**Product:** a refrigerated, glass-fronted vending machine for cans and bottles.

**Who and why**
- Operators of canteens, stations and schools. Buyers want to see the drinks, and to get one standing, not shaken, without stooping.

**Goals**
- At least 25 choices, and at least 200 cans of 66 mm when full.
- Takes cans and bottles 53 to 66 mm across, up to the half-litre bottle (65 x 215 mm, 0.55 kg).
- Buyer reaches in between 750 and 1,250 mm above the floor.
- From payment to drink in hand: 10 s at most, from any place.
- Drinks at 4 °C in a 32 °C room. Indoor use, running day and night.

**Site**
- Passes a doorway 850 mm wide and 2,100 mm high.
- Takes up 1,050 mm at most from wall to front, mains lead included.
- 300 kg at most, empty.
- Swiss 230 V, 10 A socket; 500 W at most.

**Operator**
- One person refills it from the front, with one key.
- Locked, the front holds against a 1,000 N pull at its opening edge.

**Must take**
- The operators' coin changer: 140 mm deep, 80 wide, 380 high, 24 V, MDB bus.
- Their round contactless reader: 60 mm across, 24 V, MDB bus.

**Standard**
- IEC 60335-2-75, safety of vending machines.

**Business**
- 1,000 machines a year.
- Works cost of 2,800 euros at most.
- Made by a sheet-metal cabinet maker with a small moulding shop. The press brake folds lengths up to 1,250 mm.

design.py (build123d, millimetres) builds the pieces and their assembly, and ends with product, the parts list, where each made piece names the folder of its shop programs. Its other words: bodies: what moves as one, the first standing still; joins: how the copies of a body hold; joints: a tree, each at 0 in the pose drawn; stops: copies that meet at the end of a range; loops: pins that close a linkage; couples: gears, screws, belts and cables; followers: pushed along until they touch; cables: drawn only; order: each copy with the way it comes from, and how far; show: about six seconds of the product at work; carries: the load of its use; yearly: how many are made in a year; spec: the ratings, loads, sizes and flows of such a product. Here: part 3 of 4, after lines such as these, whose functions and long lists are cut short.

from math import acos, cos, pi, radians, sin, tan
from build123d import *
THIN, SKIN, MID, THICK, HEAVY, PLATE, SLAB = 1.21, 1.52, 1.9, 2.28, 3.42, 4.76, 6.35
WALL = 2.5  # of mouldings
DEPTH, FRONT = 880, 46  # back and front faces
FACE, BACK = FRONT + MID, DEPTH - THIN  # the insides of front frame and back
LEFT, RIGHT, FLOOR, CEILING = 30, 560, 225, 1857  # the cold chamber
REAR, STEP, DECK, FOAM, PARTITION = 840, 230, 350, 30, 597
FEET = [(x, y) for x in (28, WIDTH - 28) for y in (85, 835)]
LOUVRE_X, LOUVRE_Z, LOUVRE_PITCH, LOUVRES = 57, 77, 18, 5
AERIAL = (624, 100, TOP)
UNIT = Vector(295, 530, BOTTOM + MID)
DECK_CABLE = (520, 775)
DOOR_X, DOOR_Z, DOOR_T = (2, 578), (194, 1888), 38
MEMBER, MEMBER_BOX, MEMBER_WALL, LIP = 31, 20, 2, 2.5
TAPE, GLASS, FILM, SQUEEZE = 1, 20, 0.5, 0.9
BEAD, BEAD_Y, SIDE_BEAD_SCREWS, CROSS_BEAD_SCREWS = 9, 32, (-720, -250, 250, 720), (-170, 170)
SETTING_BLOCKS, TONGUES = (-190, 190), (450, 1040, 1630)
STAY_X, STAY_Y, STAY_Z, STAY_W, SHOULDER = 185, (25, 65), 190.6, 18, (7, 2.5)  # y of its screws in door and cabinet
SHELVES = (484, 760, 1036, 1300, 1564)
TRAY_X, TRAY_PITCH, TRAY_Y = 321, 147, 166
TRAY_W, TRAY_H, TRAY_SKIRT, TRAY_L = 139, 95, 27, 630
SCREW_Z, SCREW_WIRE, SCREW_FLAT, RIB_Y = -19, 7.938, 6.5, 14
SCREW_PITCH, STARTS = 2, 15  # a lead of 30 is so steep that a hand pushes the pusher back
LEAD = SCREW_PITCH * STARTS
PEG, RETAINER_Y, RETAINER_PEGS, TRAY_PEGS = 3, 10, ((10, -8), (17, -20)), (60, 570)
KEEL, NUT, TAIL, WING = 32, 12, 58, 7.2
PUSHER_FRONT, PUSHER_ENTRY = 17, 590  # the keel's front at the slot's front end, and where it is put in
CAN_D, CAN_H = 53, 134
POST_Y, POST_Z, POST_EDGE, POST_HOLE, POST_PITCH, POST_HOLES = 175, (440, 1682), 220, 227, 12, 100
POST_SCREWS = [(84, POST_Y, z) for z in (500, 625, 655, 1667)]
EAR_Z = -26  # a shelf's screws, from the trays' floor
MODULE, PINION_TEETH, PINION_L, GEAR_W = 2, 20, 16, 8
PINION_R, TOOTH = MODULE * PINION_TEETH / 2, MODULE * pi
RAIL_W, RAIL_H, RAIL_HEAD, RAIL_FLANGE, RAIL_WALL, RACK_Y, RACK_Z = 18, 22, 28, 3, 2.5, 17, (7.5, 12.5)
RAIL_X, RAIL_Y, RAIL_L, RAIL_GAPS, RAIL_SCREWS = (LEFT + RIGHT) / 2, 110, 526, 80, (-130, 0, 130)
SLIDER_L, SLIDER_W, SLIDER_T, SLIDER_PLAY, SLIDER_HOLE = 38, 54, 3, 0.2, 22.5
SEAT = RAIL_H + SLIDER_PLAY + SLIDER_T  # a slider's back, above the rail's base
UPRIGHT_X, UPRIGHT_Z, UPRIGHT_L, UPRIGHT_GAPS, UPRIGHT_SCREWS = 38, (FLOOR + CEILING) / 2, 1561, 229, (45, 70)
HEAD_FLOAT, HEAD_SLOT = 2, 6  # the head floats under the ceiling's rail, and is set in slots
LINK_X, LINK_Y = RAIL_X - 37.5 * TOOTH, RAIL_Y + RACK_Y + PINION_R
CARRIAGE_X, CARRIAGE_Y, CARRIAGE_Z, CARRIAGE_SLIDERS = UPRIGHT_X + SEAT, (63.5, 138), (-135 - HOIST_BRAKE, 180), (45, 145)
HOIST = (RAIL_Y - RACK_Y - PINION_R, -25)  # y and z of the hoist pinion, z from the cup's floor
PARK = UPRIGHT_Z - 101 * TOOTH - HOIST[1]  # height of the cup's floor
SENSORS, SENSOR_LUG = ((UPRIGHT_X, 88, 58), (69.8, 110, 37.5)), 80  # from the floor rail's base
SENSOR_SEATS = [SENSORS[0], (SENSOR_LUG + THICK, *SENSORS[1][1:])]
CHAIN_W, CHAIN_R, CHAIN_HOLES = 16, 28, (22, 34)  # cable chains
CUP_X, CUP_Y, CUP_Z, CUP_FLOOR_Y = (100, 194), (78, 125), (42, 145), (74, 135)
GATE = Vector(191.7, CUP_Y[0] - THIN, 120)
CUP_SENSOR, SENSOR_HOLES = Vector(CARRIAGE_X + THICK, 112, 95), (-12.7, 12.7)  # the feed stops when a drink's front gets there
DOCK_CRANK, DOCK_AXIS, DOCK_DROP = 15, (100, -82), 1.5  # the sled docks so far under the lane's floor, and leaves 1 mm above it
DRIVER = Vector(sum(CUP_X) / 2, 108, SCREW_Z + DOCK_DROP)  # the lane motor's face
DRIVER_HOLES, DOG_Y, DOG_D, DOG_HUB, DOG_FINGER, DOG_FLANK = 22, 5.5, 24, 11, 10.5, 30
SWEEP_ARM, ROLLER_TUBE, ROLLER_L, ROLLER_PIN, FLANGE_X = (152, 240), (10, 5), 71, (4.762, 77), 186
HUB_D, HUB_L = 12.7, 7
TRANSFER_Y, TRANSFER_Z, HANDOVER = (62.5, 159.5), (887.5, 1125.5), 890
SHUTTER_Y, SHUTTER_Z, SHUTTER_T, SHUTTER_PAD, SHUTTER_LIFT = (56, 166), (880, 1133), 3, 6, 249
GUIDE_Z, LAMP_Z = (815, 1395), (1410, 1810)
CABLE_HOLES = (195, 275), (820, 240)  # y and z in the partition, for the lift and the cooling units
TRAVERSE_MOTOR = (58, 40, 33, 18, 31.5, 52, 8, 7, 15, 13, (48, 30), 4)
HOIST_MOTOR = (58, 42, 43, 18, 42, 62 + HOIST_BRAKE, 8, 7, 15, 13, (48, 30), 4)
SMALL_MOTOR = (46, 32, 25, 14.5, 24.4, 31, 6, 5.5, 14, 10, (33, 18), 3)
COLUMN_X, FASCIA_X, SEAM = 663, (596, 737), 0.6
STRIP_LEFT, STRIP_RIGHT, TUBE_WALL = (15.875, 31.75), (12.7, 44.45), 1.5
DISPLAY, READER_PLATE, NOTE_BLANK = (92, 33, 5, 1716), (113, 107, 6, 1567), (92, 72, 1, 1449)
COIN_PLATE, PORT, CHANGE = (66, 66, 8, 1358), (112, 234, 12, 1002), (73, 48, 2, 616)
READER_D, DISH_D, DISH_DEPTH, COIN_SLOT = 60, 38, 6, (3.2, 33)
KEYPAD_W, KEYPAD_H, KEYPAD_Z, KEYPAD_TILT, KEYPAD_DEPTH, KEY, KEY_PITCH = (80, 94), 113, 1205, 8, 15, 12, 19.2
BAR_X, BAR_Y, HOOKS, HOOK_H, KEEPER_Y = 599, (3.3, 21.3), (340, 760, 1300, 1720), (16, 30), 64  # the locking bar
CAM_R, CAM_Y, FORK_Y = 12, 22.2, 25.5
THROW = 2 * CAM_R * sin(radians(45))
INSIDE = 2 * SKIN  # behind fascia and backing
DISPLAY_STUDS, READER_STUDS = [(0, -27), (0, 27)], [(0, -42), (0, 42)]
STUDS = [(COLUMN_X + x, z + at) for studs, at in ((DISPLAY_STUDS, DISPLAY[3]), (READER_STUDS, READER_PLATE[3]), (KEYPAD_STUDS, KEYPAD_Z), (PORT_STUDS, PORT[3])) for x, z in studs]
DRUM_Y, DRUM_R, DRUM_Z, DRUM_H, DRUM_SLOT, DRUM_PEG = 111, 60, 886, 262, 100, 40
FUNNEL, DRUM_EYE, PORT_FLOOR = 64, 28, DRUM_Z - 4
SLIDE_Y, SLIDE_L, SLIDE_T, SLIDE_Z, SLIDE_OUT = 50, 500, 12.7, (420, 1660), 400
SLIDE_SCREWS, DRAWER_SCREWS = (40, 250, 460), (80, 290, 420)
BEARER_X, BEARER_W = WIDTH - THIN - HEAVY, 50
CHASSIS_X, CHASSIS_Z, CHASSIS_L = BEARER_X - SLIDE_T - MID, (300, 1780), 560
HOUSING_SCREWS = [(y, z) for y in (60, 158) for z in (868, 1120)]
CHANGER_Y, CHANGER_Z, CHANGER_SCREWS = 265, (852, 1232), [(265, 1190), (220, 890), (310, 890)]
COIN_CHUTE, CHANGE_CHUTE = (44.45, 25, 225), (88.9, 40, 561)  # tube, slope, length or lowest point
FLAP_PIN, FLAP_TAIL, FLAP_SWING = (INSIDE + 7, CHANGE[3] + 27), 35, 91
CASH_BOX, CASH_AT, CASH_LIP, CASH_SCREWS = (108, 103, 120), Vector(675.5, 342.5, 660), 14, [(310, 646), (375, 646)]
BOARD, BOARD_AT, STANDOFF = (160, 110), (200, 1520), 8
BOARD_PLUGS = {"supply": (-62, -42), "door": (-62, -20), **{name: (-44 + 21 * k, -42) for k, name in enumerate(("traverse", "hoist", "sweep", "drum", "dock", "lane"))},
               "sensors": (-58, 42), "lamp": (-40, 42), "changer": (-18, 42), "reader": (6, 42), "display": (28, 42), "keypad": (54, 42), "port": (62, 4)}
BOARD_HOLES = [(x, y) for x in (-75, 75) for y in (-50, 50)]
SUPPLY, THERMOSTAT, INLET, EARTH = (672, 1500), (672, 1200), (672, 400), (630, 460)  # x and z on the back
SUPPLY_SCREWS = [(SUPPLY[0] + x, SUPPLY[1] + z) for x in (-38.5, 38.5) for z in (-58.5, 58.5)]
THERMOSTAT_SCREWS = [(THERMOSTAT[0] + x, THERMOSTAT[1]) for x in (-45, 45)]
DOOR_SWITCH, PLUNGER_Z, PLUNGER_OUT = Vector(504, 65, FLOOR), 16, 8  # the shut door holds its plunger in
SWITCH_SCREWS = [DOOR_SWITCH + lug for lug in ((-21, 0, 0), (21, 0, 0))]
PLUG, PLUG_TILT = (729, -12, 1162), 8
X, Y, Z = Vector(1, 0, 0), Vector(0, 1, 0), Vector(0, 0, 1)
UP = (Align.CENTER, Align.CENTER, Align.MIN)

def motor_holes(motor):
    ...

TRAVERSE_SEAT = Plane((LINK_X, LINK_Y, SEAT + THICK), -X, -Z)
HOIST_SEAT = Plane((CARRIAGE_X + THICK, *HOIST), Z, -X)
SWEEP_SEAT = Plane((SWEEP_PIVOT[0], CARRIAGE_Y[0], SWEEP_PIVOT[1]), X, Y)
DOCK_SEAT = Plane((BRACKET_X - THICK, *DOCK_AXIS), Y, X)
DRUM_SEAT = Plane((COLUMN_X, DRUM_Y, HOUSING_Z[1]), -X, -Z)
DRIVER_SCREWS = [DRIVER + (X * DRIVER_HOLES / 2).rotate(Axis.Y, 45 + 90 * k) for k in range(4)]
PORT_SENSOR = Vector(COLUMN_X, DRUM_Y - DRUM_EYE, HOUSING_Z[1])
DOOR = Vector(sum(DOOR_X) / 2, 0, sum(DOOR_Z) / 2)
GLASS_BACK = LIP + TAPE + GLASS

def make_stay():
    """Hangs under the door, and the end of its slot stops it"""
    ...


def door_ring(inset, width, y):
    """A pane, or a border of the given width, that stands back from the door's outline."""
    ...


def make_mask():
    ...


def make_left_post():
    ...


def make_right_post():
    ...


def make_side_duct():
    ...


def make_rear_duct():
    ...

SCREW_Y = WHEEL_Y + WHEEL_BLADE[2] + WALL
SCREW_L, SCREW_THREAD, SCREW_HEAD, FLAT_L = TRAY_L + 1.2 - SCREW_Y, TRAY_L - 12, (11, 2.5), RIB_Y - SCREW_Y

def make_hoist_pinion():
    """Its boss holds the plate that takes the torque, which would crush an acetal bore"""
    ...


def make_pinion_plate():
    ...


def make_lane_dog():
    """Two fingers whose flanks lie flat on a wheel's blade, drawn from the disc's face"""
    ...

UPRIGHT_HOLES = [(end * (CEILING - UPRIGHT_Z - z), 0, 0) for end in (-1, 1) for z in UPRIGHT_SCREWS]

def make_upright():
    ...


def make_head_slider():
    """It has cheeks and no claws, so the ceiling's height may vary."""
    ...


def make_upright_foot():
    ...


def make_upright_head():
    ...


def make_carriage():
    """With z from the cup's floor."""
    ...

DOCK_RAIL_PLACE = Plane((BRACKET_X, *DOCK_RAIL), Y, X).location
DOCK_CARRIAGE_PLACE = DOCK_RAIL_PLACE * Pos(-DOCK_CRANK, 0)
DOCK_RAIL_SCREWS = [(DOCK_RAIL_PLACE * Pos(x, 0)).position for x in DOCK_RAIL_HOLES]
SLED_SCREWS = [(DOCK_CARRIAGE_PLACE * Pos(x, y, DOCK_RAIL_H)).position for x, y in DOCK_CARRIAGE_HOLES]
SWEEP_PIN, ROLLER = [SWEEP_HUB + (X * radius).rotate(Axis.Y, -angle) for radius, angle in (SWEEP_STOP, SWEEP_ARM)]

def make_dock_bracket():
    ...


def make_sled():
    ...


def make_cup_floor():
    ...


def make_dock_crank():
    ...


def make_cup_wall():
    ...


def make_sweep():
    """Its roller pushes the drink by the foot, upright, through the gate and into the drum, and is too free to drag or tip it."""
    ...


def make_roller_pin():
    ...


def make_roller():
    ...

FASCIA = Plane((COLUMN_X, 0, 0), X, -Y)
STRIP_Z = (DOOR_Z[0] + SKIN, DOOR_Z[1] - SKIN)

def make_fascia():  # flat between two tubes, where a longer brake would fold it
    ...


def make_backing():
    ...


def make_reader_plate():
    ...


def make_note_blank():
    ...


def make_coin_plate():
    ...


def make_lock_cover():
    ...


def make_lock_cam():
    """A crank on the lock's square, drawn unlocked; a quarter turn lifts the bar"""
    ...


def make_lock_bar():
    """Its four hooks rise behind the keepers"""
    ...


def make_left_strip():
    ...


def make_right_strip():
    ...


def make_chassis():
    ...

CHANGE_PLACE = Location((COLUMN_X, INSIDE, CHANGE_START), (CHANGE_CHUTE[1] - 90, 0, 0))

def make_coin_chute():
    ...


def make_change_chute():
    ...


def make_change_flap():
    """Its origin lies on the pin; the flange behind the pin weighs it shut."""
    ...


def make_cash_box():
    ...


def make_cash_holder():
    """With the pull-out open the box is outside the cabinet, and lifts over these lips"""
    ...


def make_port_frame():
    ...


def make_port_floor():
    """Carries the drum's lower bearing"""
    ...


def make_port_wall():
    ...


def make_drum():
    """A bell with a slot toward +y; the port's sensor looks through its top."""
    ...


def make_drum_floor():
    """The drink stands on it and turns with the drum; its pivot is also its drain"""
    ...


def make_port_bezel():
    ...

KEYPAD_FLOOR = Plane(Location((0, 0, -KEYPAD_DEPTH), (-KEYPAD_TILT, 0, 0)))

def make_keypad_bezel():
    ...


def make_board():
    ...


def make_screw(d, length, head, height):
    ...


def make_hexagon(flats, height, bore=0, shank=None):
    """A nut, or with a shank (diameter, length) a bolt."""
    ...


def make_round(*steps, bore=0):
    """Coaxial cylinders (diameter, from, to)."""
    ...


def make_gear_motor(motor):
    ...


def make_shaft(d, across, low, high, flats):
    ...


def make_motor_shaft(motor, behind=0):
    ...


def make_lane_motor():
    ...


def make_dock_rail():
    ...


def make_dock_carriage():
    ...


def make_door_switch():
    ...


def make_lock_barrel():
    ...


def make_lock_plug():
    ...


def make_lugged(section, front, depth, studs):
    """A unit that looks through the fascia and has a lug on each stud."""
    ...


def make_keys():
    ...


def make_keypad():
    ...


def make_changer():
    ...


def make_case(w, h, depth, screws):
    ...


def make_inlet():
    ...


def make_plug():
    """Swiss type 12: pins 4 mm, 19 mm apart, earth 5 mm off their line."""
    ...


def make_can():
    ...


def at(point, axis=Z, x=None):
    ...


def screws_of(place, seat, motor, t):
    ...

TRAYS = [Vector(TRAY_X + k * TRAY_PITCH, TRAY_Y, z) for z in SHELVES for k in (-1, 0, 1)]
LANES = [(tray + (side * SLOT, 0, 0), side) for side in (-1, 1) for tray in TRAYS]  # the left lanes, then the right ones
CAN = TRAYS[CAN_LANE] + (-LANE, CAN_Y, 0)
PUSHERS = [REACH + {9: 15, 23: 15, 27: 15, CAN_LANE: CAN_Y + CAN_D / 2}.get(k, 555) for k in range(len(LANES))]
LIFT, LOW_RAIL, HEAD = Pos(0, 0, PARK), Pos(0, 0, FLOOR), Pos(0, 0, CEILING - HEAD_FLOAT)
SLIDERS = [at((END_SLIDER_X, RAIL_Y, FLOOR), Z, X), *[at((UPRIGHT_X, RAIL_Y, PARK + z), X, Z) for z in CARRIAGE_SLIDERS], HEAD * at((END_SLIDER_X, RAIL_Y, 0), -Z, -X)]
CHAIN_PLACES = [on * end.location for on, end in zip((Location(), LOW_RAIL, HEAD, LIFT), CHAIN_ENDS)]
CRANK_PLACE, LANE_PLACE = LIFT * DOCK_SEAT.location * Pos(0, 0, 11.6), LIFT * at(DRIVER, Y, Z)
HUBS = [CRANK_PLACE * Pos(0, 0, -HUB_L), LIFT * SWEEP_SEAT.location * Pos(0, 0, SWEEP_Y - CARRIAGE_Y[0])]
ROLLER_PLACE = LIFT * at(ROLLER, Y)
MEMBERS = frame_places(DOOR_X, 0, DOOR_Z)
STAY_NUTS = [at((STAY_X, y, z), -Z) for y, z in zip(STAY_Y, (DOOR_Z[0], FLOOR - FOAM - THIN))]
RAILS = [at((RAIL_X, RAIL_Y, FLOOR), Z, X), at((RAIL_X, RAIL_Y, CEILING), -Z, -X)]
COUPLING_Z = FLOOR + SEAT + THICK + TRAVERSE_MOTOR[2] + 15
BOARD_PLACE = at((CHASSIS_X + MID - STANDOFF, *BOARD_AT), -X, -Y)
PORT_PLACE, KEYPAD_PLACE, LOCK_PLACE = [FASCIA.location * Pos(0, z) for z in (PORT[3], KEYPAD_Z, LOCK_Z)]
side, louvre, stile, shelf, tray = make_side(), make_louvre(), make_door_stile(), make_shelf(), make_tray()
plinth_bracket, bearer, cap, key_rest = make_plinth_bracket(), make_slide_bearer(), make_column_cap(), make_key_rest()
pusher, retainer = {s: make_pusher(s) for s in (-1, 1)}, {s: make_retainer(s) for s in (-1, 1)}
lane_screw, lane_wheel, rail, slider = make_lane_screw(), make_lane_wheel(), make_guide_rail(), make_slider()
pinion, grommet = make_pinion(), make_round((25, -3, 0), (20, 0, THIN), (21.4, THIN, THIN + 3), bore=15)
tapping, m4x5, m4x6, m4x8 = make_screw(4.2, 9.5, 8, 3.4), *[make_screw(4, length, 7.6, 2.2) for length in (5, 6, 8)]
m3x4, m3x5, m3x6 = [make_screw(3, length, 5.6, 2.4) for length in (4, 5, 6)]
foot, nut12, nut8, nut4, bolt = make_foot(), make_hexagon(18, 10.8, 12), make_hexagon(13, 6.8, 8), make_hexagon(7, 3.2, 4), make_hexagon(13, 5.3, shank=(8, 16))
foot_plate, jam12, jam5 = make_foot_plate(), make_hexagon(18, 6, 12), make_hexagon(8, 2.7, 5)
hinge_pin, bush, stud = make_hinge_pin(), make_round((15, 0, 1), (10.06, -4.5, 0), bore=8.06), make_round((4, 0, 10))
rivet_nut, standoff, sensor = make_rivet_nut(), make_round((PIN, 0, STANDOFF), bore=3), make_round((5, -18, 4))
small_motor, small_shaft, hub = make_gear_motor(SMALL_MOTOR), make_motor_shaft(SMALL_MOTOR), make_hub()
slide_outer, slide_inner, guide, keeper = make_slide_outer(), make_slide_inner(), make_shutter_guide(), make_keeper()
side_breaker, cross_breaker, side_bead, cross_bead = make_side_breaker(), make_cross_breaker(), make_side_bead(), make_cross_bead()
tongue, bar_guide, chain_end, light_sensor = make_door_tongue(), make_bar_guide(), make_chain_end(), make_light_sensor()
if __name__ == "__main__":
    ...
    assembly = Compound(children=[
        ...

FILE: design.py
        Pos(STAY_X, STAY_Y[0], STAY_Z) * make_stay(),  # Stay
        *[place * rivet_nut for place in STAY_NUTS],  # Stay nut

        *[place * Pos(0, 0, 1) * make_round((5, -12, 0), (SHOULDER[0], 0, SHOULDER[1]), (11, SHOULDER[1], SHOULDER[1] + 2.7)) for place in STAY_NUTS],  # Stay screw
        *[MEMBERS[2] * Pos(x, GLASS_BACK - GLASS / 2, MEMBER_BOX) * Box(80, GLASS, 2, align=UP) for x in SETTING_BLOCKS],  # Setting block
        *[place * side_bead for place in MEMBERS[:2]],  # Side bead
        *[place * cross_bead for place in MEMBERS[2:]],  # Cross bead
        *[place * Pos(x, BEAD_Y, MEMBER_BOX + WALL) * tapping for k, place in enumerate(MEMBERS) for x in (SIDE_BEAD_SCREWS, CROSS_BEAD_SCREWS)[k // 2]],  # Bead screw
        Pos(DOOR) * door_ring(MEMBER_BOX + 2, MEMBER - MEMBER_BOX - 2, (LIP, LIP + TAPE)),  # Glazing tape
        Pos(DOOR) * door_ring(MEMBER_BOX + 2, 0, (LIP + TAPE, GLASS_BACK)),  # Glass
        Pos(DOOR) * make_mask(),  # Mask
        Pos(DOOR) * door_ring(2, 12, (DOOR_T, FRONT + SQUEEZE)),  # Door gasket

        make_side_duct(),  # Side duct
        make_rear_duct(),  # Rear duct
        Pos(TRAY_X - POST_EDGE, POST_Y, 0) * make_left_post(),  # Left post
        Pos(TRAY_X + POST_EDGE, POST_Y, 0) * make_right_post(),  # Right post
        *[at(p, -Y) * tapping for p in POST_SCREWS],  # Post screw
        *[Pos(TRAY_X, TRAY_Y, z) * shelf for z in SHELVES],  # Shelf
        *[at((TRAY_X + s * POST_HOLE, POST_Y - MID, z + EAR_Z), -Y) * tapping for z in SHELVES for s in (-1, 1)],  # Shelf screw
        *[Pos(p) * tray for p in TRAYS],  # Tray
        *[at(p + Y * y, -Y, X) * pusher[s] for (p, s), y in zip(LANES, PUSHERS) if s < 0],  # Left pusher
        *[at(p + Y * y, -Y, X) * pusher[s] for (p, s), y in zip(LANES, PUSHERS) if s > 0],  # Right pusher
        *[at(p + (0, SCREW_Y, SCREW_Z), Y, X) * lane_screw for p, _ in LANES],  # Lane screw
        *[at(p + (0, SCREW_Y - WALL, SCREW_Z), -Y, X) * lane_wheel for p, _ in LANES],  # Lane wheel
        *[at(p + (-TRAY_W / 2, RETAINER_Y, 0), X, Y) * retainer[1] for p in TRAYS],  # Left retainer
        *[at(p + (TRAY_W / 2, RETAINER_Y, 0), -X, -Y) * retainer[-1] for p in TRAYS],  # Right retainer
        Pos(CAN) * make_can(),  # Can
        Pos(RIGHT - 4, FRONT + 50, sum(LAMP_Z) / 2) * Box(8, 14, LAMP_Z[1] - LAMP_Z[0]),  # Lamp

        *[place * rail for place in RAILS],  # Guide rail
        *[place * Pos(x, 0, RAIL_WALL) * tapping for place in RAILS for x in RAIL_SCREWS],  # Rail screw
        at((UPRIGHT_X, RAIL_Y, UPRIGHT_Z), X, Z) * make_upright(),  # Upright
        LOW_RAIL * make_upright_foot(),  # Upright foot
        HEAD * make_upright_head(),  # Upright head
        *[at((UPRIGHT_X - THICK, RAIL_Y, UPRIGHT_Z + z), -X) * m4x6 for z, _, _ in UPRIGHT_HOLES],  # Upright screw
        *[place * slider for place in SLIDERS[:3]],  # Slider
        SLIDERS[3] * make_head_slider(),  # Head slider
        *[place * at((0, y * SLIDER_HOLE, SEAT - SLIDER_T), -Z) * m4x5 for place in SLIDERS for y in (-1, 1)],  # Slider screw
        *[LOW_RAIL * at(p, -X) * sensor for p in SENSORS],  # Home sensor
        *[LOW_RAIL * at(p, X) * jam5 for p in SENSOR_SEATS],  # Sensor nut
        *[place * chain_end for place in CHAIN_PLACES],  # Chain end
        *[CHAIN_PLACES[0] * Pos(0, y, 2) * tapping for y in CHAIN_HOLES],  # Chain floor screw
        *[place * Pos(0, y, 2) * m4x5 for place in CHAIN_PLACES[1:] for y in CHAIN_HOLES],  # Chain screw

        LOW_RAIL * TRAVERSE_SEAT.location * make_gear_motor(TRAVERSE_MOTOR),  # Traverse motor
        LOW_RAIL * TRAVERSE_SEAT.location * make_motor_shaft(TRAVERSE_MOTOR, 15),  # Traverse shaft
        *[place * m4x6 for place in screws_of(LOW_RAIL, TRAVERSE_SEAT, TRAVERSE_MOTOR, THICK)],  # Traverse screw
        Pos(LINK_X, LINK_Y, COUPLING_Z) * make_round((16, -12, 12), bore=8),  # Coupling
        at((LINK_X, LINK_Y, 0), Z, -X) * make_shaft(8, 7, COUPLING_Z + 1, CEILING - 7, [(COUPLING_Z, CEILING)]),  # Link shaft
        HEAD * Pos(LINK_X, LINK_Y, -SEAT) * bush,  # Link bush

        at((LINK_X, LINK_Y, FLOOR + 6), Z, -X) * pinion,  # Pinion-1
        at((LINK_X, LINK_Y, CEILING - 6), -Z, -X) * pinion,  # Pinion-2
        at((UPRIGHT_X + 6, HOIST[0], PARK + HOIST[1]), X, Z) * make_hoist_pinion(),  # Hoist pinion
        at((UPRIGHT_X + 6 + PINION_L - SLAB, HOIST[0], PARK + HOIST[1]), X, Z) * make_pinion_plate(),  # Pinion plate
        LIFT * make_carriage(),  # Carriage
        LIFT * HOIST_SEAT.location * make_gear_motor(HOIST_MOTOR),  # Hoist motor
        LIFT * HOIST_SEAT.location * make_motor_shaft(HOIST_MOTOR),  # Hoist shaft
        *[place * m4x6 for place in screws_of(LIFT, HOIST_SEAT, HOIST_MOTOR, THICK)],  # Hoist screw
        LIFT * make_dock_bracket(),  # Dock bracket
        LIFT * DOCK_SEAT.location * small_motor,  # Dock motor
        LIFT * DOCK_SEAT.location * small_shaft,  # Dock shaft
        *[place * m3x6 for place in screws_of(LIFT, DOCK_SEAT, SMALL_MOTOR, THICK)],  # Dock motor screw
        LIFT * DOCK_RAIL_PLACE * make_dock_rail(),  # Dock rail
        LIFT * DOCK_CARRIAGE_PLACE * make_dock_carriage(),  # Dock carriage
        *[LIFT * at(p + X * 3.5, X) * make_screw(3, 6, 5.5, 3) for p in DOCK_RAIL_SCREWS],  # Dock rail screw
        CRANK_PLACE * make_dock_crank(),  # Dock crank
        CRANK_PLACE * Pos(-DOCK_CRANK, 0) * standoff,  # Crank pin
        *[place * hub for place in HUBS],  # Hub
        *[place * at((6.5, 0, HUB_L / 2), X) * make_round((3, -4, 0)) for place in HUBS],  # Set screw
        LIFT * make_sled(),  # Sled
        *[LIFT * at(p + X * THICK, X) * m3x5 for p in SLED_SCREWS],  # Sled screw
        LIFT * make_cup_floor(),  # Cup floor
        LANE_PLACE * make_lane_motor(),  # Lane motor
        LANE_PLACE * make_shaft(6, 5.5, -20, 16, [(4, 16)]),  # Lane shaft
        *[LIFT * at(p + Y * THICK, Y) * m3x6 for p in DRIVER_SCREWS],  # Lane motor screw
        LANE_PLACE * Pos(0, 0, DOG_Y + DOG_HUB) * make_lane_dog(),  # Lane dog
        LIFT * make_cup_wall(),  # Cup wall
        LIFT * at(GATE, Y, X) * retainer[-1],  # Cup gate
        LIFT * at(CUP_SENSOR, X, Z) * light_sensor,  # Cup sensor
        *[LIFT * at(CUP_SENSOR + (-THICK, 0, z), -X) * m3x6 for z in SENSOR_HOLES],  # Cup sensor screw
        LIFT * SWEEP_SEAT.location * small_motor,  # Sweep motor
        LIFT * SWEEP_SEAT.location * small_shaft,  # Sweep shaft
        *[place * m3x6 for place in screws_of(LIFT, SWEEP_SEAT, SMALL_MOTOR, THICK)],  # Sweep motor screw
        LIFT * make_sweep(),  # Sweep
        LIFT * at(SWEEP_PIN, -Y) * standoff,  # Sweep pin
        ROLLER_PLACE * Pos(0, 0, -THICK) * make_roller_pin(),  # Roller pin
        ROLLER_PLACE * Pos(0, 0, 0.4) * make_roller(),  # Roller
        ROLLER_PLACE * Pos(0, 0, ROLLER_L + 0.8) * make_round((9.5, 0, 1), bore=4.7),  # Roller washer

        FASCIA.location * make_fascia(),  # Fascia
        FASCIA.location * make_backing(),  # Backing
        Pos(FASCIA_X[0] - STRIP_LEFT[0] / 2, STRIP_LEFT[1] / 2, DOOR.Z) * make_left_strip(),  # Left strip
        Pos(FASCIA_X[1] + STRIP_RIGHT[0] / 2, STRIP_RIGHT[1] / 2, DOOR.Z) * make_right_strip(),  # Right strip
        *[Pos(0, 0, z) * cap for z in (DOOR_Z[0], STRIP_Z[1])],  # Column cap
        FASCIA.location * Pos(0, READER_PLATE[3]) * make_reader_plate(),  # Reader plate
        *[FASCIA.location * Pos(0, READER_PLATE[3]) * Rot(0, 0, a) * Pos(0, -36) * key_rest for a in (-37, 37)],  # Key rest
        FASCIA.location * Pos(0, NOTE_BLANK[3]) * make_note_blank(),  # Note blank
        FASCIA.location * Pos(0, COIN_PLATE[3]) * make_coin_plate(),  # Coin plate
        FASCIA.location * make_lock_cover(),  # Lock cover
        LOCK_PLACE * make_lock_barrel(),  # Lock barrel
        LOCK_PLACE * make_lock_plug(),  # Lock plug
        LOCK_PLACE * Pos(0, 0, -CAM_Y) * make_lock_cam(),  # Lock cam
        LOCK_PLACE * at((-THROW / 2, -THROW / 2, MID - CAM_Y), -Z) * standoff,  # Cam pin
        LOCK_PLACE * at((0, 0, -CAM_Y), -Z) * m4x6,  # Cam screw
        make_lock_bar(),  # Lock bar
        *[Pos(0, 0, z) * bar_guide for z in HOOKS],  # Bar guide
        LOCK_PLACE * Pos(0, 0, -INSIDE - 3) * make_hexagon(22, 3, 19),  # Lock nut
        *[at((x, SKIN, z), Y) * stud for x, z in STUDS],  # Stud
        *[at((x, INSIDE + WALL, z), Y) * nut4 for x, z in STUDS],  # Stud nut
        FASCIA.location * Pos(0, DISPLAY[3]) * (make_lugged(RectangleRounded(DISPLAY[0] - 0.6, DISPLAY[1] - 0.6, 4.7), -1, 18, DISPLAY_STUDS) - Box(66, 18, 5)),  # Display
        FASCIA.location * Pos(0, DISPLAY[3], -2) * Box(66, 18, 1),  # Display screen
        FASCIA.location * Pos(0, READER_PLATE[3]) * make_lugged(Circle(READER_D / 2), 1, 22, READER_STUDS),  # Key reader
        KEYPAD_PLACE * make_keypad_bezel(),  # Keypad bezel
        KEYPAD_PLACE * KEYPAD_FLOOR.location * make_keypad(),  # Keypad
        KEYPAD_PLACE * KEYPAD_FLOOR.location * make_keys(),  # Keys
        PORT_PLACE * make_port_bezel(),  # Port bezel
        make_port_frame(),  # Port frame
        make_port_wall(),  # Port wall
        *[at((CHASSIS_X + MID, y, z), X) * tapping for y, z in HOUSING_SCREWS],  # Port screw
        DRUM_SEAT.location * small_motor,  # Small motor
        DRUM_SEAT.location * small_shaft,  # Small shaft
        *[place * m3x6 for place in screws_of(Location(), DRUM_SEAT, SMALL_MOTOR, MID)],  # Drum motor screw
        Pos(COLUMN_X, DRUM_Y, DRUM_Z) * make_drum(),  # Drum
        Pos(COLUMN_X, DRUM_Y, DRUM_Z) * make_drum_floor(),  # Drum floor
        make_port_floor(),  # Port floor
        Pos(COLUMN_X, DRUM_Y, PORT_FLOOR) * bush,  # Drum bush
        Pos(PORT_SENSOR) * light_sensor,  # Port sensor
        *[at(PORT_SENSOR + (x, 0, -MID), -Z) * m3x6 for x in SENSOR_HOLES],  # Port sensor screw
        make_chassis(),  # Chassis
        *[Pos(BEARER_X, SLIDE_Y, z) * slide_outer for z in SLIDE_Z],  # Cabinet rail
        *[Pos(BEARER_X, SLIDE_Y, z) * slide_inner for z in SLIDE_Z],  # Drawer rail
        *[at((BEARER_X - 1.5, SLIDE_Y + y, z), -X) * make_screw(4, 4, 7.6, 2.2) for z in SLIDE_Z for y in SLIDE_SCREWS],  # Cabinet rail screw
        *[at((CHASSIS_X + MID + 1.5, SLIDE_Y + y, z), X) * m4x5 for z in SLIDE_Z for y in DRAWER_SCREWS],  # Drawer rail screw
        Location((COLUMN_X, INSIDE, COIN_PLATE[3]), (-90 - COIN_CHUTE[1], 0, 0)) * make_coin_chute(),  # Coin chute
        CHANGE_PLACE * make_change_chute(),  # Change chute
        Pos(COLUMN_X, *FLAP_PIN) * make_change_flap(),  # Change flap
        at((COLUMN_X - 45, *FLAP_PIN), X) * make_round((3, 0, 90)),  # Flap pin
        make_changer(),  # Coin changer
        *[at((CHASSIS_X + MID, y, z), X) * m4x8 for y, z in CHANGER_SCREWS],  # Changer screw
        Pos(CASH_AT) * make_cash_box(),  # Cash box
        make_cash_holder(),  # Cash holder
        *[at((CHASSIS_X + MID, y, z), X) * tapping for y, z in CASH_SCREWS],  # Cash holder screw
        BOARD_PLACE * make_board(),  # Board
        *[BOARD_PLACE * Pos(x, y, -STANDOFF) * standoff for x, y in BOARD_HOLES],  # Standoff
        *[BOARD_PLACE * Pos(x, y, 1.6) * m3x6 for x, y in BOARD_HOLES],  # Board screw
        at((SUPPLY[0], BACK, SUPPLY[1]), -Y, X) * make_case(97, 159, 30, [(x - SUPPLY[0], z - SUPPLY[1]) for x, z in SUPPLY_SCREWS]),  # Power supply
        at((THERMOSTAT[0], BACK, THERMOSTAT[1]), -Y, X) * make_case(105, 70, 40, [(x - THERMOSTAT[0], 0) for x, _ in THERMOSTAT_SCREWS]),  # Thermostat
        *[at((x, DEPTH, z), Y) * m3x4 for x, z in SUPPLY_SCREWS + THERMOSTAT_SCREWS],  # Case screw
        at((INLET[0], DEPTH, INLET[1]), Y, -X) * make_inlet(),  # Mains inlet
        at((EARTH[0], DEPTH, EARTH[1]), -Y) * stud,  # Earth stud
        at((EARTH[0], BACK, EARTH[1]), -Y) * make_round((8, 0, 1), bore=4.3),  # Earth washer
        at((EARTH[0], BACK - 1, EARTH[1]), -Y) * nut4,  # Earth nut
        Pos(DOOR_SWITCH) * make_door_switch(),  # Door switch
        at((DOOR_SWITCH.X, GLASS_BACK + FILM, FLOOR + PLUNGER_Z), Y) * make_round((6, 0, 48)),  # Door plunger
        *[Pos(p + Z * 2) * tapping for p in SWITCH_SCREWS],  # Switch screw
        Location(PLUG, (0, PLUG_TILT, 0)) * make_plug(),  # Plug
    ])


def made(name, material, finish, **more):
    return {name: {"folder": name.lower().replace(" ", "_"), "material": material, "finish": finish, **more}}


def all_made(names, material, finish, **more):
    return {name: entry for one in names.split(", ") for name, entry in made(one, material, finish, **more).items()}


def bought(names, what, **more):
    return {name: {"bought": what, **more} for name in names.split(", ")}


def thread(d, pitch, start, end, male=False):
    return {"male": male, "d": d, "pitch": pitch, "from": list(start), "to": list(end)}


def motor_threads(motor):
    return [thread(motor[11], {3: 0.5, 4: 0.7}[motor[11]], (x, y, 0), (x, y, -6)) for x, y, _ in motor_holes(motor)]


def small_motor_unit(name, rating):
    what = f"worm gear motor 24 V {rating}, 46 x 32, shaft 6 mm, encoder"
    return {**bought(f"{name} motor", what, material="zinc alloy", finish="zinc alloy", grams=147, threads=motor_threads(SMALL_MOTOR)),
            **bought(f"{name} shaft", what, material="steel", finish="steel")}


def copies(name, count, first=1):
    return [f"{name}-{k}" for k in range(first, first + count)]


def one(names):
    return [name if name[-1].isdigit() else name + "-1" for name in names.split(", ")]


def every(**counts):
    """All copies of several pieces, whose names have _ for a space."""
    return [copy for name, count in counts.items() for copy in copies(name.replace("_", " "), count)]


def joined(how, to, names):
    return [[name, one(to)[0], how] for name in (one(names) if isinstance(names, str) else names)]


def put(names, *moves, **more):
    """A step of assembly; the moves lead from the place outward."""
    return {"put": one(names) if isinstance(names, str) else names, **({"path": [list(m) for m in moves]} if moves else {}), **more}


def group(name, steps, *moves):
    return [{"group": name, "steps": steps}, put(["@" + name], *moves)]


def hinge(name, on, point, axis, swing=None, **more):
    return {"name": name, "type": "hinge", "on": on, "moves": name, "at": list(point), "axis": list(axis), **({"range": swing} if swing else {}), **more}


def slide(name, on, point, axis, travel, **more):
    return {**hinge(name, on, point, axis, travel, **more), "type": "slide"}


def pin_in_slot(slotted, pin, point, axis, along):
    return {"type": "slot", "between": [slotted, pin], "at": list(point), "axis": list(axis), "along": list(along)}


STEEL, MILD, STAINLESS, ALUMINIUM, ACETAL = "galvanised steel DX51D", "mild steel S235", "stainless steel 304", "aluminium 6063-T6", "acetal (POM)"
GREY, DARK, PALE, BLACK = "#aaa5ab paint", "#3b3631 paint", "#d9d8c4", "black plastic"
PUSHER_NAMES = copies("Left pusher", len(TRAYS)) + copies("Right pusher", len(TRAYS))
RETAINER_NAMES = [name.replace("pusher", "retainer") for name in PUSHER_NAMES]
TRAVERSE = [LEFT - UPRIGHT_X + THICK + 2.2, RIGHT - CUP_X[1]]
HOISTING = [FLOOR + SEAT + THICK - PARK - CARRIAGE_Z[0], CEILING - HEAD_FLOAT - SEAT - THICK - PARK - CARRIAGE_Z[1]]
CAN_OUT = CAN.Y - CAN_D / 2 - CUP_SENSOR.Y
TURN = 180 / pi / PINION_R  # degrees of a pinion to the millimetre
UNDER_SHUTTER = HANDOVER - SHUTTER_LIFT - 10  # the lift comes to the right wall below the shutter's tab
VEND, BACKLASH = CAN_OUT * 360 / LEAD, 90 - DOG_FLANK
OUT, FAR = -Y * 1000, 2000  # out through the front; clear of the cabinet


def lift_to(x=None, z=None):
    """Turns of the two drives that take the cup's middle to x and its floor to z."""
    return {**({"traverse drive": (DRIVER.X - x) * TURN} if x else {}), **({"hoist drive": (z - PARK) * TURN} if z else {})}

def tray_steps(k):
    """Builds a tray and sets it on its shelf."""
    lanes = (k, k + len(TRAYS))
    return group(f"tray {k}", [
        put(f"Tray-{k}"), *[put([PUSHER_NAMES[n - 1]], Y * (PUSHER_ENTRY - PUSHERS[n - 1]), Z * 130) for n in lanes],
        put([f"Lane screw-{n}" for n in lanes], Y * 660), put([f"Lane wheel-{n}" for n in lanes], -Y * 40),
        put(f"Left retainer-{k}", -X * 50), put(f"Right retainer-{k}", X * 50)], Z * 10, OUT)


def cable(d, finish, *runs):
    """Each run is a body and points on it."""
    stations = [(body, Vector(point)) for body, *points in runs for point in points]
    line = [point for _, point in stations]
    return {"d": d, "finish": finish, "through": [[body, list(p), list((b - a).normalized())] for (body, p), a, b in zip(stations, line[:1] + line, line[1:] + line[-1:])]}


def from_board(plug, *points):
    u, v = BOARD_PLUGS[plug]
    return ("pull-out", *[(BOARD_PLACE * Pos(u, v, z)).position for z in (8, 40)], *points)


def motor_end(place, motor):
    return (place * Pos(motor[3] - motor[0] - motor[5] + 6, motor[4] / 2 + 3, -motor[2] / 2)).position

def mains(start, end, colours=("brown", "blue")):
    """Cores side by side along the back, between two points (x, z)."""
    return [cable(2.5, colour + " PVC", ("cabinet", *[(x + 8 * k - 4, BACK - 20, z) for x, z in (start, end)])) for k, colour in enumerate(colours)]


LOOM, EARTH_WIRE = "grey PVC", "green PVC"
TO_LIFT, TO_COOLING = [("cabinet", *[(x, *hole) for x in (PARTITION + 20, PARTITION, RIGHT, RIGHT - 20)]) for hole in CABLE_HOLES]
SLACK = ("cabinet", (615, 590, 1450), (615, 600, 700), (615, 260, 300))  # lets the pull-out open
FLOOR_END, FOOT_END, HEAD_END, CARRIAGE_END = [(place * Pos(0, 0, CHAIN_W / 2)).position for place in CHAIN_PLACES]
TRAVERSE_LOOP = ("cabinet", FLOOR_END, *[FLOOR_END + (x, 0, z * CHAIN_R) for x, z in ((10, 0), (10 + CHAIN_R, 1), (10, 2))]), ("traverse", FOOT_END)
HOIST_LOOP = ("traverse", HEAD_END), ("hoist", *[CARRIAGE_END - (x * CHAIN_R, 0, z) for x, z in ((2, 40), (1, 40 + CHAIN_R), (0, 40), (0, 0))])
TO_FOOT = SLACK, TO_LIFT, ("cabinet", (480, 215, 233), (250, 215, 233), FLOOR_END - X * 45), *TRAVERSE_LOOP, ("traverse", FOOT_END - X * 50)
TO_CARRIAGE = *TO_FOOT, ("traverse", (36, 170, 275), (36, 128, 262), *[(UPRIGHT_X + 10, RAIL_Y, z) for z in (257, 290, 1790, 1819)], (48, 104, 1824), (48, 94, 1824), (44, 66, 1819), (44, 46, 1819), (54, 41, 1819), HEAD_END + Z * 25), *HOIST_LOOP  # up the hollow upright
TO_SWITCH = TO_LIFT, ("cabinet", (RIGHT - 12, 182, 286), *[(RIGHT - 5, y, 290) for y in (165, 145, 110, 90)], (545, 86, 272), (528, 88, 245), DOOR_SWITCH + (0, 15, 9))
ON_CARRIAGE = {"hoist": ((138, 42, 10), (122, 60, -40), (118, 100, -110), motor_end(HOIST_SEAT.location, HOIST_MOTOR)),
               "dock": ((138, 40, 10), (130, 36, -45), (146, 42, -55), motor_end(DOCK_SEAT.location, SMALL_MOTOR)),
               "sweep": ((114, 46, 120), motor_end(SWEEP_SEAT.location, SMALL_MOTOR)), "sensors": ((85, 56, 85), (76, 92, 95), CUP_SENSOR + (5, -7, 0))}
CHAIN_EXIT = CARRIAGE_END + Z * 25
CABLES = [
    cable(7, "black rubber", ("cabinet", (INLET[0], DEPTH - 10, INLET[1] - 12), (INLET[0], DEPTH + 40, INLET[1] - 20), (770, DEPTH, 330), (758, 400, 380), (757, 60, 660), (761, 20, 860), (753, 0, 970)),
          ("pull-out", (738, -5, 1087), (698, -5, 1198), (655, -5, 1336), (633, -5, 1419), (626, -6, 1494), (627, -6, 1538), (636, -6, 1549), (649, -6, 1540), (COLUMN_X, -6, 1536),
           (677, -6, 1540), (690, -6, 1549), (701, -6, 1535), (712, -6, 1481), (727, -6, 1392),
           (734, -9, 1267), (732, -12, 1184)), ("plug", PLUG, Vector(PLUG) - (1, 0, 8))),
    *mains((INLET[0], INLET[1] + 23), (THERMOSTAT[0], THERMOSTAT[1] - 35)), *mains((THERMOSTAT[0], THERMOSTAT[1] + 35), (SUPPLY[0], SUPPLY[1] - 79.5)),
    cable(2.5, EARTH_WIRE, ("cabinet", (INLET[0], DEPTH - 25, INLET[1]), (650, BACK - 35, 430), (EARTH[0], DEPTH - 9, EARTH[1]))),
    cable(2.5, EARTH_WIRE, ("cabinet", (EARTH[0], DEPTH - 9, EARTH[1]), (608, BACK - 20, 800), (608, BACK - 20, 1300), (SUPPLY[0] - 30, BACK - 20, SUPPLY[1] - 79.5))),
    *[cable(d, finish, ("cabinet", start, (635, 830, 300)), TO_COOLING, ("cabinet", *end))  # to the condensing unit and the evaporator
      for d, finish, start in ((2.5, EARTH_WIRE, (EARTH[0], DEPTH - 9, EARTH[1])), (6, LOOM, (THERMOSTAT[0] - 30, BACK - 20, THERMOSTAT[1] - 35)))
      for end in (((330, 740, 200), UNIT + (0, 148, 140)), (*[(*DECK_CABLE, z) for z in (290, 370)], (UNIT.X + 196, DECK_CABLE[1], 390)))],
    cable(3, LOOM, ("cabinet", (THERMOSTAT[0] - 20, BACK - 20, THERMOSTAT[1] - 35), (635, 830, 300)), TO_COOLING,  # to the thermostat's probe, at the evaporator's air inlet
          ("cabinet", *[(*DECK_CABLE, z) for z in (290, 370)], (DECK_CABLE[0], 600, 390), (UNIT.X + 190, 600, 390))),
    *[cable(2.5, colour + " PVC", ("cabinet", (SUPPLY[0] + x, BACK - 20, SUPPLY[1] - 79.5), (680, 790, 1300), (680, 710, 1020), (680, 620, 1020)), ("pull-out", *from_board("supply", (680, 480, 1420))[:0:-1]))  # the loop lets the pull-out open
      for x, colour in ((20, "red"), (30, "black"))],
    *[cable(CHAIN_W - 1, BLACK, *loop) for loop in (TRAVERSE_LOOP, HOIST_LOOP)],  # the two cable chains
    cable(4, LOOM, from_board("traverse"), *TO_FOOT, ("traverse", (70, 175, 310), (140, 175, 300), motor_end(LOW_RAIL * TRAVERSE_SEAT.location, TRAVERSE_MOTOR))),
    *[cable(2.5, LOOM, from_board("sensors"), *TO_FOOT, ("traverse", *way, Vector(p) + (18, 0, FLOOR)))
      for p, way in zip(SENSORS, (((36, 170, 275), (36, 128, 262), (48, 112, 256.5), (52, 94, 257), (59, 85, 268), (60, 86, 281)), ((70, 175, 310), (160, 175, 295), (160, 115, 265))))],
    *[cable(4, LOOM, from_board(plug), *TO_CARRIAGE, ("hoist", CHAIN_EXIT, *[Z * PARK + p for p in end])) for plug, end in ON_CARRIAGE.items()],
    cable(4, LOOM, from_board("lane"), *TO_CARRIAGE, ("hoist", CHAIN_EXIT, (145, 32, PARK + 30)), ("sled", (LANE_PLACE * Pos(9, 0, -75)).position)),
    cable(4, LOOM, from_board("lamp"), SLACK, TO_LIFT, ("cabinet", *[(RIGHT - 8, 188, z) for z in (320, 380, 1740, 1800)], (RIGHT - 4, 120, 1828), (RIGHT - 4, FRONT + 50, LAMP_Z[1]))),
    cable(5, LOOM, from_board("door"), SLACK, *TO_SWITCH),  # one pole of the door's switch breaks the motors' supply, the other tells the thermostat to stop the fan
    cable(3, LOOM, ("cabinet", (THERMOSTAT[0] + 30, BACK - 20, THERMOSTAT[1] - 35), (640, 700, 500), (615, 260, 290)), *TO_SWITCH),
    cable(3, LOOM, from_board("port", (705, 85, 1400), (705, 83, 1190), PORT_SENSOR + (16, 0, 5))),
    cable(4, LOOM, from_board("drum", (720, 135, 1330), motor_end(DRUM_SEAT.location, SMALL_MOTOR))),
    cable(5, LOOM, from_board("changer", (700, 300, 1400), (700, 300, CHANGER_Z[1] - 20))),
    cable(4, LOOM, from_board("reader", (COLUMN_X, 21, READER_PLATE[3]))), cable(4, LOOM, from_board("display", (COLUMN_X, 19, DISPLAY[3]))),
    cable(4, LOOM, from_board("keypad", (615, 60, 1400), (620, 35, 1230), (COLUMN_X, 35, KEYPAD_Z), (COLUMN_X, KEYPAD_DEPTH, KEYPAD_Z))),
    cable(3, "black rubber", ("cabinet", Vector(AERIAL) - Z * 12, (624, 200, 1800), (624, 420, 1700)), ("pull-out", (630, 150, 1640), (COLUMN_X - 15, 21, READER_PLATE[3]))),
]
CABINET_STEPS = [
    put("Base"), put(copies("Foot plate", 4), Z * 50), put(copies("Foot nut", 4), Z * 50), put("Front frame", -Y * 50), put("Bottom hinge, Plinth bracket-1, Plinth bracket-2", -Y * 50), put("Hinge pin-1", Z * 30, OUT),
    put("Partition", X * 60, Z * FAR), put(copies("Keeper", len(HOOKS)), X * 20, Y * 900), put("Air baffle", Z * FAR),
    *group("underbody", [put("Underbody"), put("Stay nut-2", -Z * 50)], -X * 650), put("Side-1", -X * 50),
    *group("right side", [put("Side-2"), put(copies("Slide bearer", 2), -X * 50), put("Side post", -X * 50)], X * 50),
    put("Top", Z * 50), *group("back", [put("Back"), put("Earth stud", Y * 50)], Y * 50),
    *group("liner", [put("Liner floor"), put("Liner left", -X * 50), put("Side duct", X * 600), put("Liner right", X * 50), put("Right post", -Y * 200), put("Rear duct", Z * FAR),
                     put("Liner back", Z * FAR), put(copies("Side breaker", 2), -Y * 50), put(copies("Cross breaker", 2), -Y * 50)], OUT),
    put("Transfer sleeve", X * 50, OUT), put("Grommet-1", -X * 30, OUT), put(copies("Grommet", 2, 2), X * 30, Z * 100, OUT),
    put("Deck grommet-1", Z * 30, OUT), put("Deck grommet-2", -Z * 30, -X * 100, Y * 200), put("Insulation", in_place="poured"), put("Fill plug", Y * 50),
    *[step for k in range(1, len(FEET) + 1) for step in group(f"leg {k}", [put(f"Foot-{k}"), put(f"Foot jam nut-{k}", Z * 100)], -Z * 100)],
    put("Stay", OUT), put("Stay screw-2", -Z * 40, OUT),
    *group("plinth", [put("Plinth"), put(["Bottom louvre-1", *copies("Louvre", LOUVRES - 1)], Y * 80)], Z * 2, -Y * 80), put(copies("Plinth screw", 2), Z * 20, -Y * 80),
    put("Aerial", Z * 50), put("Aerial nut", -Z * 150, OUT),
]
COOLING_STEPS = [
    put("Condensing unit", Y * 600), put(copies("Unit bolt", 4), -Z * 50), put(copies("Unit nut", 4), Z * 25, Y * 600), put("Suction pipe, Liquid pipe", Y * 200),
    put("Evaporator", Z * 100, X * 20, OUT), put(copies("Evaporator screw", 4), Z * 120, X * 20, OUT), put("Drip pan", Y * 200),
    put("Power supply, Thermostat", OUT), put(copies("Case screw", 6), Y * 50), put("Mains inlet", Y * 50), put("Earth washer", OUT), put("Earth nut", OUT),
]
SHELVING_STEPS = [
    put("Left post", OUT), put(copies("Post screw", len(POST_SCREWS)), OUT), put(copies("Shelf", len(SHELVES)), OUT), put(copies("Shelf screw", 2 * len(SHELVES)), OUT),
    *[step for k in range(1, len(TRAYS) + 1) for step in tray_steps(k)], put("Can", Z * 86, OUT),
]
SHUTTER_STEPS = [
    put("Shutter guide-2", OUT), *group("shutter", [put("Shutter"), put("Shutter pad", -X * 50)], OUT), put("Shutter guide-1", OUT), put(copies("Shutter stop", 2), -X * 30, OUT),
]
CARRIAGE_STEPS = [
    put("Carriage"), put("Dock bracket, Cup wall", X * 150), put("Cup sensor", Z * 150), put(copies("Cup sensor screw", 2), -X * 50),
    put(copies("Slider", 2, 2), -X * 50), put(copies("Slider screw", 4, 3), -X * 50), put("Hoist motor, Hoist shaft", X * 20, -Y * 150), put(copies("Hoist screw", 4), -X * 50),
    put("Dock motor, Dock shaft", -X * 16, -Y * 150), put(copies("Dock motor screw", 4), X * 50), put("Dock rail, Dock carriage", X * 50),
    put("Dock rail screw-3", X * 50), put(copies("Dock rail screw", 2), X * 50, aside={"Dock carriage-1": [0, 36, 0]}),
    *group("crank", [put("Dock crank"), put("Crank pin, Hub-1", -X * 50)], X * 50), put("Set screw-1", Y * 100),
    *group("sled", [put("Sled"), put("Cup floor", Z * 50), put("Lane motor, Lane shaft", -Y * 150), put(copies("Lane motor screw", 4), Y * 50), put("Lane dog", Y * 50)], X * 150),
    put(copies("Sled screw", 4), X * 50), *group("sweep", [put("Sweep"), put("Sweep pin, Hub-2, Roller pin", Y * 100), put("Roller", Y * 100), put("Roller washer", Y * 50)], Y * 2.5, X * 150),
    put("Sweep motor, Sweep shaft", -Y * 50), put(copies("Sweep motor screw", 4), Y * 100), put("Set screw-2", X * 50), put("Cup gate", -Y * 3, X * 50),
    put("Chain end-4", -Y * 50), put(copies("Chain screw", 2, 5), -Y * 50),
]
LIFT_STEPS = [
    put("Chain end-1", OUT), put(copies("Chain floor screw", 2), Z * 40, OUT),
    *group("lift", [
        put("Upright"), *group("carriage", CARRIAGE_STEPS, Z * FAR), *group("hoist pinion", [put("Hoist pinion"), put("Pinion plate", X * 30)], -X * 50),
        *group("foot", [put("Upright foot"), put("Slider-1", -Z * 50), put(copies("Slider screw", 2), -Z * 50), put("Traverse motor, Traverse shaft", Z * 100),
                        put(copies("Traverse screw", 4), -Z * 50), put(copies("Home sensor", 2), X * 150), put("Sensor nut-1", X * 20, -Y * 50), put("Sensor nut-2", X * 100),
                        put("Chain end-2", Y * 50), put(copies("Chain screw", 2), Y * 50)], -Z * 100),
        put(copies("Upright screw", 2), -X * 50), put("Coupling", Z * 30, Y * 100), put("Link shaft", Z * FAR),
        *group("head", [put("Upright head"), put("Link bush, Head slider", Z * 50), put(copies("Slider screw", 2, 7), Z * 50),
                        put("Chain end-3", -Y * 50), put(copies("Chain screw", 2, 3), -Y * 50)], Z * 100),
        put(copies("Upright screw", 2, 3), -X * 50), put(copies("Guide rail", 2), X * 600), put("Pinion-1", -Z * 50), put("Pinion-2", Z * 50)], OUT),
    put(copies("Rail screw", 3), Z * 40, OUT), put(copies("Rail screw", 3, 4), -Z * 40, OUT),
    put("Lamp", OUT), put("Door switch, Door plunger", OUT), put(copies("Switch screw", 2), Z * 40, OUT),
]
DOOR_STEPS = [
    *group("door", [put("Door sill"), put("Door stile-1", -X * 50), put("Door stile-2", X * 50), put("Door head", Z * 50), put(copies("Door tongue", len(TONGUES)), X * 50),
                    put("Door bush-1, Stay nut-1", -Z * 50), put("Door bush-2", Z * 50), put("Glazing tape", Y * 60), put(copies("Setting block", 2), Y * 60), put("Glass", Y * 60), put("Mask", Y * 60),
                    put(copies("Side bead", 2), Y * 60), put(copies("Cross bead", 2), Y * 60),
                    *[put(copies("Bead screw", count, first), way * 15, Y * 60) for count, first, way in ((4, 1, X), (4, 5, -X), (2, 9, Z), (2, 11, -Z))], put("Door gasket", Y * 60)], Z * 12, OUT),
    *group("top hinge", [put("Top hinge"), put("Hinge pin-2", Z * 50)], Z * 50),
    put(copies("Hinge screw", 2), -Z * 80, X * 160, OUT), put(copies("Ceiling plug", 2), -Z * 50, X * 160, OUT), put("Stay screw-1", -Z * 40),  # these three with the door open
    put("Rear grille", Y * 50), put(copies("Grille screw", 4), Y * 50),
]
PULL_OUT_STEPS = [
    put("Backing"), put(copies("Stud", len(STUDS)), -Y * 50), put("Fascia", -Y * 50), put("Left strip", -X * 50), put("Right strip", X * 50),
    put("Column cap-1", -Z * 50), put("Column cap-2", Z * 50), *group("reader plate", [put("Reader plate"), put(copies("Key rest", 2), -Y * 50)], -Y * 50),
    put("Note blank, Coin plate, Lock cover", -Y * 50), put("Lock bar", Y * 100), put(copies("Bar guide", len(HOOKS)), Y * 100), put("Coin chute", Y * 300),
    *group("change chute", [put("Change chute"), put("Change flap", -Y * 50), put("Flap pin", X * 120)], Y * 500),
    *group("chassis", [put("Chassis"), put(copies("Standoff", 4), X * 50)], Y * 600),
    put("Display, Display screen", Y * 100, -X * 150), put("Key reader", Y * 100, -X * 150),
    *group("keypad", [put("Keypad bezel"), put("Keypad, Keys", -Y * 50)], Y * 60, -X * 150), put("Port bezel", Y * 80, -X * 150), put(copies("Stud nut", len(STUDS)), Y * 15, Z * 3, Y * 65, -X * 150),
    put("Lock barrel, Lock plug", -Y * 50), put("Lock nut", Y * 19.2, X * 30, Y * 70, -X * 200),
    *group("cam", [put("Lock cam"), put("Cam pin", -Y * 50)], Y * 2, X * 30, Y * 70, -X * 200), put("Cam screw", Y * 70, -X * 150),
    *group("port", [put("Port frame"), put("Port wall", -X * 200), put("Small motor, Small shaft", Z * 50), put("Port sensor", Z * 50),
                    put(copies("Drum motor screw", 4) + copies("Port sensor screw", 2), -Z * 30, -Y * 150), *group("drum", [put("Drum"), put("Drum floor", -Z * 50)], -Z * 15, -Y * 200),
                    *group("port floor", [put("Port floor"), put("Drum bush", Z * 50)], -Z * 50)], Y * 22, -X * 200), put(copies("Port screw", 4), X * 50),
    put("Coin changer", Y * 50, -X * 200), put(copies("Changer screw", 3), X * 50),
    put("Cash holder", -X * 200), put(copies("Cash holder screw", 2), X * 50), put("Cash box", Z * (CASH_LIP + 2), -X * 200),
    put("Board", -X * 200), put(copies("Board screw", 4), -X * 200), put(copies("Drawer rail", 2), X * 50), put(copies("Drawer rail screw", 6), X * 50),
]

product = {
    "name": "Refrigerated drinks vending machine with lift",
    "yearly": 1000,
    "pieces": {
        **all_made("Side, Top, Base, Front frame, Back, Partition, Underbody, Slide bearer, Plinth, Louvre, Bottom louvre, Plinth bracket, Rear grille, Bottom hinge, Air baffle", STEEL, GREY),
        **all_made("Keeper, Side post, Foot plate", MILD, GREY),
        **all_made("Liner left, Liner right, Liner floor, Liner back, Side duct, Rear duct", STEEL, DARK),
        **all_made("Left post, Right post", STEEL, "#b9b7a2 paint"),
        **all_made("Shelf", STEEL, "#6f6e66 paint"),
        **all_made("Upright foot, Upright head, Carriage, Dock bracket, Cup wall", STEEL, DARK),
        **all_made("Chassis, Cash holder, Port frame, Port floor, Port wall, Lock bar", STEEL, "zinc steel"),
        **all_made("Sled, Cup floor, Sweep, Dock crank, Hub, Roller pin, Stay, Hinge pin, Lock cam, Bar guide, Pinion plate", STAINLESS, "stainless steel"),
        **all_made("Side breaker, Cross breaker, Side bead, Cross bead, Shutter guide", "PVC", BLACK),
        **made("Shutter pad", "foam", "black rubber"),
        **all_made("Door stile, Door sill, Door head", ALUMINIUM, GREY),
        **all_made("Door tongue", "aluminium 5052-H32", GREY),
        **all_made("Guide rail, Upright", ALUMINIUM, "black anodised"),
        **all_made("Fascia, Backing, Right strip, Column cap, Reader plate, Key rest, Note blank, Coin plate, Lock cover, Coin chute, Change chute, Change flap, Top hinge", STAINLESS, "stainless steel"),
        **made("Left strip", STAINLESS, GREY),
        **made("Lane screw", STAINLESS, "stainless steel", threads=[thread(8, SCREW_PITCH, (0, 0, 0), (0, 0, SCREW_THREAD), True)]),
        **made("Tray", "ABS", PALE + " plastic"),
        **all_made("Left pusher, Right pusher", ACETAL, PALE + " plastic", threads=[thread(8, SCREW_PITCH, (0, SCREW_Z, 0), (0, SCREW_Z, -NUT))]),
        **all_made("Left retainer, Right retainer", "PC", "#eef0e8 plastic", flexible=True),
        **made("Cup gate", "PC", "#eef0e8 plastic", flexible=True, folder="right_retainer"),
        **all_made("Lane wheel, Slider, Head slider, Pinion, Hoist pinion, Roller", ACETAL, BLACK),
        **made("Lane dog", "PA6", BLACK),
        **all_made("Transfer sleeve, Shutter, Port bezel, Keypad bezel", "ABS", BLACK),
        **all_made("Drum, Drum floor", "ABS", "#d8c6bf plastic"),
        **all_made("Drip pan, Cash box", "PP", BLACK),
        **made("Mask", "PET", "#b4cfd0 plastic", flexible=True),
        **all_made("Suction pipe, Liquid pipe", "copper", "copper"),
        **made("Board", "FR4", "green"),
        **bought("Plinth screw, Grille screw, Evaporator screw, Post screw, Shelf screw, Rail screw, Port screw, Cash holder screw, Bead screw, Shutter stop, Chain floor screw, Switch screw", "TAPPING 4.2x9.5"),
        **bought("Slider screw, Drawer rail screw, Chain screw", "ISO7380 M4x5"),
        **bought("Cabinet rail screw", "ISO7380 M4x4"),
        **bought("Upright screw, Traverse screw, Hoist screw, Cam screw", "ISO7380 M4x6"),
        **bought("Changer screw", "ISO7380 M4x8"),
        **bought("Lane motor screw, Sweep motor screw, Dock motor screw, Drum motor screw, Cup sensor screw, Port sensor screw, Board screw", "ISO7045 M3x6"),
        **bought("Sled screw", "ISO7045 M3x5"), **bought("Dock rail screw", "ISO4762 M3x6"), **bought("Set screw", "ISO4026 M3x4"),
        **bought("Case screw", "ISO7045 M3x4"),
        **bought("Hinge screw", "ISO7380 M5x6"), **bought("Flap pin", "ISO2338 3x90"),
        **bought("Stay nut", "blind rivet nut M5, flat head, sheet 0.5-3, steel", material="zinc steel", finish="zinc steel", threads=[thread(5, 0.8, (0, 0, -6.5), (0, 0, -12))]),
        **bought("Stay screw", "low-head shoulder screw M5 x 12, shoulder 7 x 2.5", material="zinc steel", finish="zinc steel", threads=[thread(5, 0.8, (0, 0, 0), (0, 0, -12), True)]),
        **bought("Fill plug", "hole plug 25 mm, flat head 30, panel 0.8 to 3.2", material="pa66", finish=BLACK),
        **bought("Ceiling plug", "hole plug 12 mm, flat head 15.5, panel 0.8 to 3.2", material="pa66", finish=BLACK),
        **bought("Roller washer", "push-on retaining washer for a 3/16 inch shaft, 9.5 across", material="stainless spring steel 301", finish="stainless steel"),
        **bought("Setting block", "glazing setting block 80 x 20 x 2, rigid PVC", material="PVC", finish=BLACK),
        **bought("Chain end", "end bracket of plastic cable chain 16 x 16, radius 28; a pair comes with each chain", material="PA6-GF30", finish=BLACK),
        **bought("Unit bolt", "ISO4017 M8x16"), **bought("Unit nut", "ISO4032 M8"),
